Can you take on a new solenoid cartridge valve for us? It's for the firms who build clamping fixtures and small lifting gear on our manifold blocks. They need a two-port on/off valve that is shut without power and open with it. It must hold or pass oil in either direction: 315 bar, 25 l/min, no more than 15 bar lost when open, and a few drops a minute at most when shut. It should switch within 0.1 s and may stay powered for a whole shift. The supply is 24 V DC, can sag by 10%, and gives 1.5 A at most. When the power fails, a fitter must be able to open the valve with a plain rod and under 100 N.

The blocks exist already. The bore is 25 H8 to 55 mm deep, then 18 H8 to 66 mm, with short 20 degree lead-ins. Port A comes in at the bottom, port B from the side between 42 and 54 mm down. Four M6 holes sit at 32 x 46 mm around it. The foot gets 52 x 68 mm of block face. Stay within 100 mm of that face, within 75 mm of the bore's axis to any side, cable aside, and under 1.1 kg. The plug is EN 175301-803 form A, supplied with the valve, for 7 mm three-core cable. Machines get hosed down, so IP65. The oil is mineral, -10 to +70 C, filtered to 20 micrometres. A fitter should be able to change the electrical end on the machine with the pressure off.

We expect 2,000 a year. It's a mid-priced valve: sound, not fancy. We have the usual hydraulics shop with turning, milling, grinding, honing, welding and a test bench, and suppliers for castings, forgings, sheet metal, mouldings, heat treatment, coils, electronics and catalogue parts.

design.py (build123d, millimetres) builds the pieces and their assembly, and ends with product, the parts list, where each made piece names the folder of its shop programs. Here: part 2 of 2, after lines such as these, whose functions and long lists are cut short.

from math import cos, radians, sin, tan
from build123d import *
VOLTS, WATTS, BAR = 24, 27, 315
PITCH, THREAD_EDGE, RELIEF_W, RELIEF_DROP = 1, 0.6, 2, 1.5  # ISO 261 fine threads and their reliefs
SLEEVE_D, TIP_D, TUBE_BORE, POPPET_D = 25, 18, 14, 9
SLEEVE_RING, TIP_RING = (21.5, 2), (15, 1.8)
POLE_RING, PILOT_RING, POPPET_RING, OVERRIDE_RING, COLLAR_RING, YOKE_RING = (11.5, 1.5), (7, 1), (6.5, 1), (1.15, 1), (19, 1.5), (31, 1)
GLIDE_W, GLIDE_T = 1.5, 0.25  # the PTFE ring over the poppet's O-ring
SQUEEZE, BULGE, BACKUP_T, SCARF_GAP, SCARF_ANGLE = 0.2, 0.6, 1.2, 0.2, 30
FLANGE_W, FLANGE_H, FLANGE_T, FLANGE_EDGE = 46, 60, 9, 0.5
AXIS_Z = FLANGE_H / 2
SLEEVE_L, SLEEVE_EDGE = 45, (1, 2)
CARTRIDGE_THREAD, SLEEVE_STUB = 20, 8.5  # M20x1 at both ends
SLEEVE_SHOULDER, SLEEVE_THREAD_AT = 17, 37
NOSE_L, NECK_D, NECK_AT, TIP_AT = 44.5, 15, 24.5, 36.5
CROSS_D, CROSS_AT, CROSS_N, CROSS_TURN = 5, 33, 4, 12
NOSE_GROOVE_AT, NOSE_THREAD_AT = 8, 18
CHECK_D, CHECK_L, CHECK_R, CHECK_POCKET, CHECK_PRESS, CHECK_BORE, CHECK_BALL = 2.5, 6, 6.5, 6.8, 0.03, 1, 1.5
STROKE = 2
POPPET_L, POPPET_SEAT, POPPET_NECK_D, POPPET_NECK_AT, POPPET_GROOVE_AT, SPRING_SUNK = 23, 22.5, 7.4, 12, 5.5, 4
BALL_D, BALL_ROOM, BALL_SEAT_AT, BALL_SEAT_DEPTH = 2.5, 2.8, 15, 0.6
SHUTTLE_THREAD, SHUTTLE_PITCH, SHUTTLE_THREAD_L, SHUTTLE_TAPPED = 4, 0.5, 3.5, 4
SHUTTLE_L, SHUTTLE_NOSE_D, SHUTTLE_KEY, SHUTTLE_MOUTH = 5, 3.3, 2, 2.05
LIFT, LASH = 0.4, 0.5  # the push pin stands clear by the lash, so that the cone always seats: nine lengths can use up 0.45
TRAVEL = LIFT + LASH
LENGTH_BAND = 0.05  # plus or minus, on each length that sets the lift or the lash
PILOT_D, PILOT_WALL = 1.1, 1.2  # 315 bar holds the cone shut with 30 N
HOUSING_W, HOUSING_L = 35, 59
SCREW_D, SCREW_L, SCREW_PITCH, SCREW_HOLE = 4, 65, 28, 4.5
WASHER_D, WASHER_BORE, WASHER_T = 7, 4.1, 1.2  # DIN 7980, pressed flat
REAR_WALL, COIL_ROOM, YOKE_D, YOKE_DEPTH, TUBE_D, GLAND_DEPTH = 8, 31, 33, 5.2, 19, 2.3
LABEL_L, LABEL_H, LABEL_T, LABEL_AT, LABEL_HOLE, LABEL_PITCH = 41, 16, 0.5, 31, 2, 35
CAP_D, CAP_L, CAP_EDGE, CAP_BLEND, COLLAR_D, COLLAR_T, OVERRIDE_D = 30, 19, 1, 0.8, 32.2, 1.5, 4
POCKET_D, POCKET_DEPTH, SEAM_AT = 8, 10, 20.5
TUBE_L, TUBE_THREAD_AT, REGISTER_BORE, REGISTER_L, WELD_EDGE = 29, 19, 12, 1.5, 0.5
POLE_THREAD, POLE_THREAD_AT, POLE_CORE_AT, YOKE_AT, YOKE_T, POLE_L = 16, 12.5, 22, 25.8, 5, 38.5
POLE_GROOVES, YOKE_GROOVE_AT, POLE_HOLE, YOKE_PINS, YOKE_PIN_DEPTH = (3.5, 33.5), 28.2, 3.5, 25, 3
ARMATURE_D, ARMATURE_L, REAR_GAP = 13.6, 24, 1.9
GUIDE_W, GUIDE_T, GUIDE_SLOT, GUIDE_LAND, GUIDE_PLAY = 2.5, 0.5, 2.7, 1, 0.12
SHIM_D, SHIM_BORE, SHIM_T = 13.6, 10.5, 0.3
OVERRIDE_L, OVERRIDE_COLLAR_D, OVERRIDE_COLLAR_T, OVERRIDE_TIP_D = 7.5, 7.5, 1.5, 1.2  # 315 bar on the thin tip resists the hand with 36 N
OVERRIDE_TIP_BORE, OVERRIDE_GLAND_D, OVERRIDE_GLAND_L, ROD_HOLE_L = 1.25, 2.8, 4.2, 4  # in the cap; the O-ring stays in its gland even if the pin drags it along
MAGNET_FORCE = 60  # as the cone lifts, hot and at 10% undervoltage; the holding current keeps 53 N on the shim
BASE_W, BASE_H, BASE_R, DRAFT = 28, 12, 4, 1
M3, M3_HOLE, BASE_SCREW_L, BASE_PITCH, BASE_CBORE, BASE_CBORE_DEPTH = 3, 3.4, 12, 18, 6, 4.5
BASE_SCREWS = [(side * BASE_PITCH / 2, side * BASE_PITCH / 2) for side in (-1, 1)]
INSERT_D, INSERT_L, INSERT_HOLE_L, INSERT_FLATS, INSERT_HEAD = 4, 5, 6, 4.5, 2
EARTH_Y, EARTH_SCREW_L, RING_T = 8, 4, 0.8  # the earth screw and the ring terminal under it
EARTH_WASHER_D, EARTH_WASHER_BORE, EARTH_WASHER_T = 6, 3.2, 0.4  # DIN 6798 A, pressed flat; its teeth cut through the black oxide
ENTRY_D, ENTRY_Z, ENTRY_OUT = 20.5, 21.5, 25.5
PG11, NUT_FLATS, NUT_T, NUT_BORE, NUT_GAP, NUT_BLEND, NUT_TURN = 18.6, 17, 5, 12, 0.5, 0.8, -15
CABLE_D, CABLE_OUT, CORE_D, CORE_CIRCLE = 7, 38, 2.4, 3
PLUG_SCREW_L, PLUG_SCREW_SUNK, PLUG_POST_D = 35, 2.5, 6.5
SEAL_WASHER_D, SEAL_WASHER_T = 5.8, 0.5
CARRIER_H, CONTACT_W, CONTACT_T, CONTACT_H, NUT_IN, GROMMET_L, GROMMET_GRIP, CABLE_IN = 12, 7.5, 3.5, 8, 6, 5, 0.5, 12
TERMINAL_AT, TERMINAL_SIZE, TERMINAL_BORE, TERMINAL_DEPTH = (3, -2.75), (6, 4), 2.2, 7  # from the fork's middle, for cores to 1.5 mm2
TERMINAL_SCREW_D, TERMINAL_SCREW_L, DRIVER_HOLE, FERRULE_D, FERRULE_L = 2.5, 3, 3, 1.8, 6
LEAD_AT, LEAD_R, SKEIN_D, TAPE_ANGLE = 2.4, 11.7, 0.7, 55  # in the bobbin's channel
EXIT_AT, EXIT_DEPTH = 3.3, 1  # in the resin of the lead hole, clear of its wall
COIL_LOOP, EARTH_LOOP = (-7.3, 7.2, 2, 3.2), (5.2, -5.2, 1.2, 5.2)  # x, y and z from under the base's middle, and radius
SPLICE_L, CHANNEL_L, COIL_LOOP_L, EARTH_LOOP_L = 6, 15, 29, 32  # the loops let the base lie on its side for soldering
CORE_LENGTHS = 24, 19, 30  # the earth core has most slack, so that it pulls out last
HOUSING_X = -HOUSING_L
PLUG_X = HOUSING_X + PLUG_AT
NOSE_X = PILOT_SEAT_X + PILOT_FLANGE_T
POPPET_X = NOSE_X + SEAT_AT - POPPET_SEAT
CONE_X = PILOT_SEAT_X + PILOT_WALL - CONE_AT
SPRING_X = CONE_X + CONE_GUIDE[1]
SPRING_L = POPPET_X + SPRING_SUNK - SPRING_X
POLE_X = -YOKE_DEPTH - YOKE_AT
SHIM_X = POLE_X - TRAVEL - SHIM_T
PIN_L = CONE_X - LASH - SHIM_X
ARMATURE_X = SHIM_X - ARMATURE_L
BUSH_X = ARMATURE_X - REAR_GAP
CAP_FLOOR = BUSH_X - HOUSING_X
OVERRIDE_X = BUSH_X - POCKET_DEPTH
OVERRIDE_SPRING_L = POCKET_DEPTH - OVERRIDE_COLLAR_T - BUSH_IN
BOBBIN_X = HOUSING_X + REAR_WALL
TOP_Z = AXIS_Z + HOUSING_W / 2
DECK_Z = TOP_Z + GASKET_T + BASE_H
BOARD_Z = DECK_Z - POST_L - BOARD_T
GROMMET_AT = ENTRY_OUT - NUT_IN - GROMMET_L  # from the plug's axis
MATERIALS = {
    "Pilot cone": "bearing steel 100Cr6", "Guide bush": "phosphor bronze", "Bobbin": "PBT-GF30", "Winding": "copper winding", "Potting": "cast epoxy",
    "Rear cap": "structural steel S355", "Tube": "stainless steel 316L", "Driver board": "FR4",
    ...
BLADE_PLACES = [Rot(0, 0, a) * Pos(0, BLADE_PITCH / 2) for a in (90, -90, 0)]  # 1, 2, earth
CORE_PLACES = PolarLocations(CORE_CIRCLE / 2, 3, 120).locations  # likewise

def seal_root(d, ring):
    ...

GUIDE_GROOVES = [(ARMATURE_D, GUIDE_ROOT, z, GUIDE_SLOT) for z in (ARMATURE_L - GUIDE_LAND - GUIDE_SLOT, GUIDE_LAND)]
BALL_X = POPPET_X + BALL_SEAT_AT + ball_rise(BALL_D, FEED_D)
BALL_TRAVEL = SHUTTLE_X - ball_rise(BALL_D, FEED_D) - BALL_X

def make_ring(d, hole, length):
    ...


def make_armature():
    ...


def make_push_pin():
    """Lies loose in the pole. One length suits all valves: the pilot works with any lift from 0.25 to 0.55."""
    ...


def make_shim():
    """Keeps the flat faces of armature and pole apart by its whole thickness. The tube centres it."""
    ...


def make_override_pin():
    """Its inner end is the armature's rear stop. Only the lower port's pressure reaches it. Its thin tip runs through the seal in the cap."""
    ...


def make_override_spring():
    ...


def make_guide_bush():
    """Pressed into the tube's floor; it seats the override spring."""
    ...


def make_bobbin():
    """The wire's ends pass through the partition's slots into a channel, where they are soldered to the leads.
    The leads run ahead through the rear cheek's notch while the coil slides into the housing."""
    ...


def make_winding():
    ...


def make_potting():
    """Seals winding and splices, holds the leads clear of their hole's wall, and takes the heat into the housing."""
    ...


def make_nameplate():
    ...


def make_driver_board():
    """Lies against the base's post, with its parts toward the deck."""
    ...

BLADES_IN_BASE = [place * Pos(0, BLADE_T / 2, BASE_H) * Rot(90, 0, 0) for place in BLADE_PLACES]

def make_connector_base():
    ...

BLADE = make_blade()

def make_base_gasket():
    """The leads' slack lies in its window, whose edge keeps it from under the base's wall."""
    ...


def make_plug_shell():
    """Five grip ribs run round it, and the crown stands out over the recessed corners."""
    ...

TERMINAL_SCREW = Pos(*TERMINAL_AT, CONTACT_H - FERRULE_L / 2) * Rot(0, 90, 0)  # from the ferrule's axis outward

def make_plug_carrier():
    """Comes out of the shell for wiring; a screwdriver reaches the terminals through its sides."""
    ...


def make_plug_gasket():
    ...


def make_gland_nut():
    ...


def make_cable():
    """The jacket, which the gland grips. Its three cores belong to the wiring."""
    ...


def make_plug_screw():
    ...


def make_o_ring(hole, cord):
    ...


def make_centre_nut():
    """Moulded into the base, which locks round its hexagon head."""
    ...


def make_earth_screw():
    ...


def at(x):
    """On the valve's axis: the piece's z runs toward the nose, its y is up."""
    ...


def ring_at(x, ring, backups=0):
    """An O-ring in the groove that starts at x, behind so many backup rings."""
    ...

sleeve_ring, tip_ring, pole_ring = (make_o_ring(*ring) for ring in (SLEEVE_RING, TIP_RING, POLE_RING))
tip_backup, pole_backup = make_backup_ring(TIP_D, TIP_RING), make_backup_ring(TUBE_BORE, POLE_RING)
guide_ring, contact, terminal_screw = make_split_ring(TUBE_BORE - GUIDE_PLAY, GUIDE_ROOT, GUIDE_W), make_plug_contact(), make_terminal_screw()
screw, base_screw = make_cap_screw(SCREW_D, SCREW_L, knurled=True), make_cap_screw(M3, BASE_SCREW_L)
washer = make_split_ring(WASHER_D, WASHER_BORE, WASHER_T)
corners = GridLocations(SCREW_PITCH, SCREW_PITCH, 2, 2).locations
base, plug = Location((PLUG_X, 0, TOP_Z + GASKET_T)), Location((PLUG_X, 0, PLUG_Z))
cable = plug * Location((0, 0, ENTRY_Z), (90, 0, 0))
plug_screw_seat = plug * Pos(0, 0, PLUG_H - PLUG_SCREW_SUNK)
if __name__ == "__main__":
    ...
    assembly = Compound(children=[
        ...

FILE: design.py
        ring_at(POLE_X + YOKE_GROOVE_AT, YOKE_RING) * make_o_ring(*YOKE_RING),  # Yoke O-ring-1
        ring_at(POLE_X + POLE_GROOVES[0], POLE_RING) * pole_ring,  # Pole O-ring-1
        ring_at(POLE_X + POLE_GROOVES[1], POLE_RING, 1) * pole_ring,  # Pole O-ring-2
        at(POLE_X + POLE_GROOVES[0] + POLE_RING[1] + BULGE) * pole_backup,  # Pole backup ring-1
        at(POLE_X + POLE_GROOVES[1]) * pole_backup,  # Pole backup ring-2
        at(ARMATURE_X) * make_armature(),  # Armature-1
        *[at(ARMATURE_X + z) * guide_ring for _, _, z, _ in GUIDE_GROOVES],  # Guide ring
        at(SHIM_X) * make_push_pin(),  # Push pin-1
        at(SHIM_X) * make_shim(),  # Shim-1
        at(OVERRIDE_X) * make_override_pin(),  # Override pin-1
        at(OVERRIDE_X + OVERRIDE_COLLAR_T) * make_override_spring(),  # Override spring-1
        at(BUSH_X) * make_guide_bush(),  # Guide bush-1
        ring_at(OVERRIDE_X - OVERRIDE_GLAND_L, OVERRIDE_RING, 1) * make_o_ring(*OVERRIDE_RING),  # Override O-ring-1
        at(OVERRIDE_X - OVERRIDE_GLAND_L) * make_ring(OVERRIDE_GLAND_D, OVERRIDE_TIP_D, BACKUP_T),  # Override backup ring-1
        at(BOBBIN_X) * make_bobbin(),  # Bobbin-1
        at(BOBBIN_X) * make_winding(),  # Winding-1
        at(BOBBIN_X) * make_potting(),  # Potting-1
        *[at(HOUSING_X - WASHER_T) * place * washer for place in corners],  # Spring washer
        *[at(HOUSING_X - WASHER_T) * place * Rot(180, 0, 0) * screw for place in corners],  # Solenoid screw
        Location((HOUSING_X + LABEL_AT, -HOUSING_W / 2, AXIS_Z), (90, 0, 0)) * make_nameplate(),  # Nameplate-1
        Location((PLUG_X, EARTH_Y, TOP_Z)) * make_ring(EARTH_WASHER_D, EARTH_WASHER_BORE, EARTH_WASHER_T),  # Earth washer-1
        Location((PLUG_X, EARTH_Y, TOP_Z + EARTH_WASHER_T + RING_T)) * make_earth_screw(),  # Earth screw-1
        Location((PLUG_X, 0, TOP_Z)) * make_base_gasket(),  # Base gasket-1
        base * make_connector_base(),  # Connector base-1
        *[base * place * BLADE for place in BLADES_IN_BASE],  # Contact blade
        Location((PLUG_X, 0, DECK_Z)) * make_centre_nut(),  # Centre nut-1
        Location((PLUG_X, 0, BOARD_Z)) * make_driver_board(),  # Driver board-1
        *[base * Pos(0, 0, BASE_H - BASE_CBORE_DEPTH) * place * base_screw for place in Locations(*BASE_SCREWS)],  # Base screw
        Location((PLUG_X, 0, DECK_Z)) * make_plug_gasket(),  # Plug gasket-1
        plug * make_plug_shell(),  # Plug shell-1
        plug * make_plug_carrier(),  # Plug carrier-1
        *[plug * place * contact for place in BLADE_PLACES],  # Plug contact
        *[plug * place * TERMINAL_SCREW * Pos(0, 0, FERRULE_D / 2) * terminal_screw for place in BLADE_PLACES],  # Terminal screw
        plug_screw_seat * make_ring(SEAL_WASHER_D, M3, SEAL_WASHER_T),  # Sealing washer-1
        plug_screw_seat * Pos(0, 0, SEAL_WASHER_T) * make_plug_screw(),  # Plug screw-1
        cable * Pos(0, 0, GROMMET_AT) * make_ring(PG11, CABLE_D - GROMMET_GRIP, GROMMET_L),  # Grommet-1
        cable * Pos(0, 0, ENTRY_OUT) * Rot(0, 0, NUT_TURN) * make_gland_nut(),  # Gland nut-1
        cable * make_cable(),  # Cable-1
    ])

    def made(name, finish, *threads, pitch=PITCH):
        listed = [{"male": male, "d": d, "pitch": pitch, "from": [0, 0, z0], "to": [0, 0, z1]} for male, d, z0, z1 in threads]
        return {name: {"folder": name.lower().replace(" ", "_"), "material": MATERIALS[name], "finish": finish, "threads": listed}}

    def o_ring(ring):
        return {"bought": "ORING {:g}x{:g}".format(*ring), "material": "rubber FKM", "finish": "#3aa981 rubber"}

    def backup(d, ring):
        return {"bought": f"scarf-cut PTFE backup ring {seal_root(d, ring):g} x {d} x {BACKUP_T}", "material": "PTFE", "finish": "white plastic", "flexible": True}

    def copies(name, count):
        return [f"{name}-{n + 1}" for n in range(count)]

    def put(names, way=(0, 0, 1), travel=10):
        return {"put": [names] if isinstance(names, str) else names, "from": way, "travel": travel}

    def slide(name, x, low, high, on="frame", **more):
        return {"name": name, "type": "slide", "on": on, "moves": name, "at": [x, 0, AXIS_Z], "axis": FRONT, "range": [low, high], **more}

    def spring(copy, rear, front, x, length):
        return {"copy": copy, "from": [rear, [x, 0, AXIS_Z]], "to": [front, [x + length, 0, AXIS_Z]]}

    def flow(inlet, outlet, shuttle):
        return {"of": "mineral oil", "bar": BAR, "in": inlet, "out": outlet,
                "open": {"override": TRAVEL, "poppet": -STROKE, "shuttle": shuttle}, "shut": {"override": 0, "poppet": 0, "shuttle": shuttle}}

    def lengths(seat, *faces):
        return {"datums": [seat], "features": [{"at": face, "place": LENGTH_BAND} for face in faces]}

    def in_channel(angle):
        """On the bobbin's hub, so many degrees from the top."""
        return [BOBBIN_X + LEAD_AT, LEAD_R * sin(radians(angle)), AXIS_Z + LEAD_R * cos(radians(angle))]

    def tape(angle):
        return {"by": "tape", "on": "Bobbin-1", "at": in_channel(angle), "along": [0, cos(radians(angle)), -sin(radians(angle))]}

    def loop(x, y, z, r, angles):
        """Slack that lies flat between housing and board."""
        return [[PLUG_X + x + r * cos(radians(a)), y + r * sin(radians(a)), TOP_Z + z] for a in angles]

    def in_cable(n, out):
        return list((cable * CORE_PLACES[n - 1] * Pos(0, 0, out)).position)

    def terminal(n):
        return list((plug * BLADE_PLACES[n - 1] * Pos(*TERMINAL_AT, CONTACT_H)).position)

    FRONT, REAR, ABOVE, BELOW, NEAR, FAR = [1, 0, 0], [-1, 0, 0], [0, 0, 1], [0, 0, -1], [0, -1, 0], [0, 1, 0]
    BLACK = "blackened steel"
    PLUG, CABLE = "valve plug EN 175301-803 form A, 2 poles and earth, Pg11, 250 V 10 A", "control cable 3G0.75"
    BASE, CHECK = "appliance connector EN 175301-803 form A, 2 poles and earth, solder pins, 250 V 10 A", f"press-in ball check valve {CHECK_D} x {CHECK_L}, 350 bar, opens at 0.2 bar"
    port_a, port_b = [NOSE_X + NOSE_L - 1, 0, AXIS_Z], [NOSE_X + CROSS_AT, -1, AXIS_Z + NECK_D / 2 - 1.5]
    amps = round(WATTS / VOLTS, 1)  # the wires are sized for the pull-in current
    cores = {1: ("SUPPLY", "black", amps), 2: ("GND", "black", amps), 3: ("PE", "green-yellow", 0)}  # the black cores are numbered 1 and 2

    product = {
        "name": "Solenoid hydraulic cartridge valve",
        "yearly": 2000,
        "pieces": {
            **made("Flange", BLACK, (False, CARTRIDGE_THREAD, 0, FLANGE_T)),
            **made("Sleeve", BLACK, (True, CARTRIDGE_THREAD, -SLEEVE_STUB, -RELIEF_W), (False, CARTRIDGE_THREAD, SLEEVE_THREAD_AT, SLEEVE_L)),
            **made("Nose", "steel", (True, CARTRIDGE_THREAD, NOSE_THREAD_AT, NECK_AT)),
            **made("Poppet", "steel", (False, SHUTTLE_THREAD, POPPET_L - SHUTTLE_TAPPED, POPPET_L), pitch=SHUTTLE_PITCH),
            **made("Shuttle seat", "steel", (True, SHUTTLE_THREAD, SHUTTLE_L - SHUTTLE_THREAD_L, SHUTTLE_L), pitch=SHUTTLE_PITCH),
            **made("Pilot seat", "steel"),
            **made("Pilot cone", "steel"),
            **made("Spring", "steel"),
            **made("Housing", BLACK),
            **made("Rear cap", BLACK),
            **made("Tube", "stainless steel", (False, POLE_THREAD, TUBE_THREAD_AT, TUBE_L)),
            **made("Pole", BLACK, (True, POLE_THREAD, POLE_THREAD_AT, POLE_CORE_AT - RELIEF_W)),
            **made("Armature", "steel"),
            **made("Push pin", "stainless steel"),
            **made("Shim", "brass"),
            **made("Override pin", "stainless steel"),
            **made("Override spring", "steel"),
            **made("Guide bush", "bronze"),
            **made("Bobbin", "black plastic"),
            **made("Winding", "copper"),
            **made("Potting", "black plastic"),
            **made("Driver board", "green plastic"),
            **made("Nameplate", "brass"),
            "Check valve": {"bought": CHECK, "material": "stainless steel 303", "finish": "stainless steel"},
            "Check ball": {"bought": CHECK, "material": "stainless steel 440C", "finish": "stainless steel"},
            "Shuttle ball": {"bought": f"BALL {BALL_D}"},
            "Poppet O-ring": o_ring(POPPET_RING),
            "Poppet glide ring": {"bought": f"PTFE piston cap seal {POPPET_D} x {GLIDE_W} x {GLIDE_T}", "material": "PTFE", "finish": "brown plastic", "flexible": True},
            "Pilot O-ring": o_ring(PILOT_RING),
            "Pilot backup ring": backup(POPPET_D, PILOT_RING),
            "Collar O-ring": o_ring(COLLAR_RING),
            "Yoke O-ring": o_ring(YOKE_RING),
            "Sleeve O-ring": o_ring(SLEEVE_RING),
            "Nose O-ring": o_ring(TIP_RING),
            "Pole O-ring": o_ring(POLE_RING),
            "Override O-ring": o_ring(OVERRIDE_RING),
            "Sleeve backup ring": backup(SLEEVE_D, SLEEVE_RING),
            "Nose backup ring": backup(TIP_D, TIP_RING),
            "Pole backup ring": backup(TUBE_BORE, POLE_RING),
            "Override backup ring": {"bought": f"uncut PTFE backup ring {OVERRIDE_TIP_D} x {OVERRIDE_GLAND_D} x {BACKUP_T}", "material": "PTFE", "finish": "white plastic"},
            "Guide ring": {"bought": f"scarf-cut PTFE guide strip {GUIDE_W} x {GUIDE_T}", "material": "PTFE", "finish": "brown plastic", "flexible": True},
            "Spring washer": {"bought": "spring washer DIN 7980 4", "material": "spring steel", "finish": "dark grey zinc flake"},
            "Solenoid screw": {"bought": f"ISO4762 M{SCREW_D}x{SCREW_L}", "finish": "dark grey zinc flake"},
            "Base screw": {"bought": f"ISO4762 M3x{BASE_SCREW_L}"},
            "Earth screw": {"bought": f"ISO7045 M3x{EARTH_SCREW_L}", "finish": "zinc steel"},
            "Earth washer": {"bought": f"serrated lock washer DIN 6798 A {EARTH_WASHER_BORE}", "material": "spring steel", "finish": "zinc steel"},
            "Connector base": {"bought": BASE, "material": "PA6-GF30", "finish": "black plastic"},
            "Contact blade": {"bought": BASE, "material": "brass C260", "finish": "tin"},
            "Centre nut": {"bought": BASE, "material": "brass C360", "finish": "brass",
                           "threads": [{"male": False, "d": M3, "pitch": 0.5, "from": [0, 0, 0], "to": [0, 0, -INSERT_L]}]},
            "Base gasket": {"bought": "flat gasket for form A appliance connectors", "material": "rubber NBR", "finish": "black rubber"},
            "Sealing washer": {"bought": f"sealing washer {M3} x {SEAL_WASHER_D} x {SEAL_WASHER_T}", "material": "PA6", "finish": "white plastic"},
            "Plug gasket": {"bought": "profile gasket for form A plugs", "material": "rubber NBR", "finish": "black rubber"},
            "Plug shell": {"bought": PLUG, "material": "PA6", "finish": "translucent #d3d29c plastic"},
            "Plug carrier": {"bought": PLUG, "material": "PA6-GF30", "finish": "grey plastic"},
            "Plug contact": {"bought": PLUG, "material": "brass C260", "finish": "tin"},
            "Terminal screw": {"bought": PLUG, "material": "steel", "finish": "zinc steel"},
            "Grommet": {"bought": PLUG, "material": "rubber NBR", "finish": "black rubber"},
            "Gland nut": {"bought": PLUG, "material": "PA6", "finish": "black plastic"},
            "Plug screw": {"bought": f"slotted screw ISO 1207 M3x{PLUG_SCREW_L}", "material": "steel", "finish": "zinc steel",
                           "threads": [{"male": True, "d": M3, "pitch": 0.5, "from": [0, 0, 0], "to": [0, 0, -PLUG_SCREW_L]}]},
            "Cable": {"bought": CABLE, "material": "PVC", "finish": "#b3a688 plastic"},
        },
        "bodies": {  # push pin, shim and rings are captive, not fast
            "frame": ["Flange-1", "Override O-ring-1", "Override backup ring-1"],
            "armature": ["Armature-1", *copies("Guide ring", 2), "Push pin-1", "Shim-1"],
            "pilot": ["Pilot cone-1"],
            "poppet": ["Poppet-1", "Shuttle seat-1", "Poppet O-ring-1", "Poppet glide ring-1"],
            "shuttle": ["Shuttle ball-1"],
            "override": ["Override pin-1"],
        },
        "joins": [
            *[[*pair, "glue"] for pair in (("Sleeve-1", "Flange-1"), ("Nose-1", "Sleeve-1"), ("Shuttle seat-1", "Poppet-1"), ("Pole-1", "Tube-1"))],  # thread lock
            *[[copy, "Housing-1", "glue"] for copy in copies("Base screw", 2)],  # thread lock
            *[[copy, "Nose-1", "press"] for copy in copies("Check valve", 2)],
            ["Tube-1", "Rear cap-1", "weld"],  # laser, through the whole wall and aimed on the tube's side; 309L wire fills the vee, which is ground flush
            ["Guide bush-1", "Rear cap-1", "press"],
            *[["Driver board-1", copy, "solder"] for copy in copies("Contact blade", 3)],  # the board is then given a conformal coat
            ["Winding-1", "Bobbin-1", "glue"],  # wound on and varnished
            *[["Potting-1", copy, "glue"] for copy in ("Winding-1", "Housing-1")],  # the resin's own bond
            ["Nameplate-1", "Housing-1", "glue"],
            ["Cable-1", "Grommet-1", "press"],  # the gland nut squeezes the grommet onto the cable
        ],
        "joints": [
            slide("armature", ARMATURE_X, 0, TRAVEL), slide("pilot", CONE_X, 0, LIFT), slide("override", OVERRIDE_X, 0, TRAVEL),
            slide("poppet", POPPET_X, -STROKE, 0, holds_by="load"), slide("shuttle", BALL_X, 0, BALL_TRAVEL, "poppet", holds_by="load"),  # the oil moves these two
        ],
        "followers": [
            {"joint": "armature", "between": ["Armature-1", "Override pin-1"], "toward": -1},  # the spring returns it only to within the lash
            {"joint": "pilot", "between": ["Pilot cone-1", "Push pin-1"], "toward": -1},
        ],
        "stops": [
            {"joint": "poppet", "at": 0, "between": ["Poppet-1", "Nose-1"]},
            {"joint": "poppet", "at": -STROKE, "between": ["Poppet-1", "Pilot seat-1"]},
            {"joint": "shuttle", "at": 0, "between": ["Shuttle ball-1", "Poppet-1"]},
            {"joint": "shuttle", "at": BALL_TRAVEL, "between": ["Shuttle ball-1", "Shuttle seat-1"]},
            {"joint": "pilot", "at": 0, "between": ["Pilot cone-1", "Pilot seat-1"]},
            {"joint": "armature", "at": TRAVEL, "between": ["Shim-1", "Pole-1"]},
            {"joint": "override", "at": 0, "between": ["Override pin-1", "Rear cap-1"]},
        ],
        "springs": [spring("Spring-1", "pilot", "poppet", SPRING_X, SPRING_L),
                    spring("Override spring-1", "override", "frame", OVERRIDE_X + OVERRIDE_COLLAR_T, OVERRIDE_SPRING_L)],
        "harnesses": [
            {"name": "Coil leads", "after": "Winding-1",  # spliced and taped on the bobbin, and fed through the lead hole ahead of the coil
             "ends": {"start": {"on": "Winding-1", "by": "solder", "at": in_channel(-90), "out": ABOVE},
                      "finish": {"on": "Winding-1", "by": "solder", "at": in_channel(90), "out": ABOVE},
                      "driver": {"board": "Driver board-1", "ref": "J2"}},
             "holds": {"start tape": tape(-TAPE_ANGLE), "finish tape": tape(TAPE_ANGLE),
                       "resin": {"by": "Potting-1", "at": [BOBBIN_X + EXIT_AT, 0, TOP_Z - EXIT_DEPTH], "along": ABOVE, "after": "Potting-1"}},
             "runs": [*[[end, SPLICE_L, f"{end} tape", CHANNEL_L, "resin"] for end in ("start", "finish")],
                      {"via": ["resin", COIL_LOOP_L, *loop(*COIL_LOOP, range(180, -1, -30)), "driver"], "dressed": True}],
             "wires": [["+24V", "driver.1", "start.1", "AWG24 PTFE red", amps], ["COIL", "driver.2", "finish.1", "AWG24 PTFE blue", amps]]},
            {"name": "Earth lead", "after": "Earth screw-1",  # it bears as much current as the cable's earth core
             "ends": {"housing": {"on": "Earth washer-1", "by": "ring M3", "at": [PLUG_X, EARTH_Y, TOP_Z + EARTH_WASHER_T], "out": NEAR, "row": ABOVE},
                      "earth blade": {"board": "Driver board-1", "ref": "J3"}},
             "runs": [{"via": ["housing", EARTH_LOOP_L, *loop(*EARTH_LOOP, range(-135, 46, 45)), "earth blade"], "dressed": True}],
             "wires": [["PE", "earth blade.1", "housing.1", "AWG20 PTFE green-yellow"]]},
            {"name": "Supply cable", "after": "Cable-1",  # it slides in the gland, for wiring the carrier outside the shell, until the nut is tight
             "ends": {**{f"machine {n}": {"by": "open", "at": in_cable(n, CABLE_OUT), "out": FAR} for n in cores},
                      **{f"terminal {n}": {"on": f"Plug contact-{n}", "by": "ferrule", "at": terminal(n), "out": ABOVE} for n in cores}},
             "holds": {f"gland {n}": {"by": "Cable-1", "at": in_cable(n, GROMMET_AT), "along": FAR, "after": "Gland nut-1"} for n in cores},
             "runs": [[f"machine {n}", CABLE_OUT - GROMMET_AT, f"gland {n}", length, f"terminal {n}"] for n, length in zip(cores, CORE_LENGTHS)],
             "wires": [[net, f"machine {n}.1", f"terminal {n}.1", f"0.75 mm2 {colour}", load] for n, (net, colour, load) in cores.items()]},
        ],
        "order": [  # threaded pieces are screwed in, and rings stretched into their grooves
            put("Flange-1"),
            put("Sleeve-1", FRONT, 15),
            {"group": "seat", "steps": [
                put("Nose-1"), *[put([f"Check valve-{n}", f"Check ball-{n}"], REAR, 10) for n in (1, 2)],
                {"group": "poppet", "steps": [
                    put("Poppet-1"), put("Shuttle ball-1", FRONT, 12), put("Shuttle seat-1", FRONT, 10),
                    put("Poppet O-ring-1", REAR, 15), put("Poppet glide ring-1", REAR, 15)]},  # stretched 6% over a cone, then sized in a sleeve
                put("@poppet", REAR, 40), put("Spring-1", REAR, 25),
                {"group": "pilot", "steps": [
                    put("Pilot seat-1"), put("Pilot backup ring-1", FRONT, 10), put("Pilot O-ring-1", FRONT, 10), put("Pilot cone-1", FRONT, 20)]},
                put("@pilot", REAR, 20),
                put(["Nose backup ring-1", "Nose backup ring-2"], REAR, 35), put("Nose O-ring-1", REAR, 35)]},
            put("@seat", FRONT, 45),
            {"group": "solenoid", "steps": [
                put("Housing-1"),
                {"group": "coil", "steps": [put("Bobbin-1"), {"put": ["Winding-1"], "in_place": "wound"}]},
                put("@coil", FRONT, 60), {"put": ["Potting-1"], "in_place": "poured"},
                {"group": "tube", "steps": [
                    put("Rear cap-1"), put("Tube-1", FRONT, 10),
                    put("Override backup ring-1", FRONT, 70), put("Override O-ring-1", FRONT, 70),
                    put("Override pin-1", FRONT, 70), put("Override spring-1", FRONT, 65), put("Guide bush-1", FRONT, 60), put("Collar O-ring-1", FRONT, 55)]},
                put("@tube", REAR, 55),
                {"group": "armature", "steps": [put("Armature-1"), put("Guide ring-1", FRONT, 8), put("Guide ring-2", REAR, 8)]},
                put("@armature", FRONT, 65), put("Shim-1", FRONT, 40),
                {"group": "pole", "steps": [
                    put("Pole-1"), put("Pole backup ring-1", REAR, 10), put("Pole O-ring-1", REAR, 10),
                    put("Pole backup ring-2", FRONT, 10), put("Pole O-ring-2", FRONT, 10), put("Yoke O-ring-1", FRONT, 15)]},
                put("@pole", FRONT, 50),
                put("Earth washer-1", ABOVE, 10), put("Earth screw-1", ABOVE, 10), put("Base gasket-1", ABOVE, 10),
                {"group": "base", "steps": [put(["Connector base-1", *copies("Contact blade", 3), "Centre nut-1"]), put("Driver board-1", BELOW, 15)]},
                put("@base", ABOVE, 15),  # its three leads are soldered in first, and each joint is coated and given a bead of neutral-cure silicone
                put(copies("Base screw", 2), ABOVE, 30),
                put("Push pin-1", FRONT, 45)]},
            put("@solenoid", REAR, 25), put(copies("Spring washer", 4), REAR, 25), put(copies("Solenoid screw", 4), REAR, 90),
            put("Sleeve O-ring-1", FRONT, 65), put("Sleeve backup ring-1", FRONT, 40), put("Sleeve O-ring-2", FRONT, 40),
            put("Nose backup ring-3", FRONT, 10), put("Nose O-ring-2", FRONT, 10), put("Nose backup ring-4", FRONT, 10),
            put("Nameplate-1", NEAR, 15), put("Plug gasket-1", ABOVE, 20),
            {"group": "plug", "steps": [  # the cable is drawn back as the wired carrier goes in
                put("Plug shell-1"), put("Grommet-1", NEAR, 15), put("Cable-1", NEAR, 25),
                put(["Plug carrier-1", *copies("Plug contact", 3), *copies("Terminal screw", 3)], BELOW, 15), put("Gland nut-1", NEAR, 20)]},
            put("@plug", ABOVE, 20), put("Sealing washer-1", ABOVE, 10), put("Plug screw-1", ABOVE, 45),
        ],
        "show": [{"move": move, "seconds": 0.7} for drive, shuttle in (("armature", 0), ("override", BALL_TRAVEL))
                 for move in ({drive: TRAVEL, "shuttle": shuttle}, {"poppet": -STROKE}, {drive: 0}, {"poppet": 0})],
        "tolerances": {
            "Flange": lengths([0, SLEEVE_D / 2, 0], [0, SLEEVE_D / 2, FLANGE_T]),
            "Sleeve": lengths([SLEEVE_D / 2 - 1, 0, 0], [(TUBE_BORE + TIP_D) / 4, 0, SLEEVE_SHOULDER]),
            "Pilot seat": lengths([PILOT_D, 0, 0], [PILOT_D, 0, PILOT_WALL]),
            "Pilot cone": {"datums": [[0, 0, 0]]},  # the cone is ground and gauged from the needle's tip: its seat line lies within LENGTH_BAND
            "Push pin": lengths([0, 0, 0], [0, 0, PIN_L]),
            "Pole": lengths([COIL_ROOM / 2, 0, YOKE_AT], [SHIM_BORE / 2, 0, 0]),
            "Housing": lengths([YOKE_D / 2, YOKE_D / 2, HOUSING_L], [(COIL_ROOM + YOKE_D) / 4, 0, HOUSING_L - YOKE_DEPTH], [CAP_D / 2, 0, 0]),
            "Rear cap": lengths([CAP_D / 2, 0, 0], [OVERRIDE_COLLAR_D / 2, 0, CAP_FLOOR - POCKET_DEPTH]),
            "Override pin": lengths([(OVERRIDE_D + OVERRIDE_COLLAR_D) / 4, 0, 0], [0, 0, POCKET_DEPTH + REAR_GAP]),
            "Armature": lengths([0, 0, 0], [0, 0, ARMATURE_L]),
        },
        "stands": False,
        "mounted": ["Flange-1"],
        "part_of": "hydraulic manifold",
        "spec": {
            "volts": VOLTS, "watts": WATTS, "ip": 65, "size": [152, 61, 94], "grams": 950,
            "mates": [["Connector base-1", "coil A", [PLUG_X, 0, DECK_Z], ABOVE]],
            # The drive is the solenoid; the load, beside the spring, is 315 bar on a pilot seat that has worn to 1.15
            "work": [{"drive": "armature", "by": "motor", "out": "pilot", "travel": LIFT, "newtons": 33, "rated": MAGNET_FORCE}],
            "loads": [{"in": copy, "bar": BAR} for copy in ("Sleeve-1", "Nose-1", "Pilot seat-1", "Rear cap-1", "Tube-1")],
            "flows": [flow(port_b, port_a, BALL_TRAVEL), flow(port_a, port_b, 0)],
        },
    }
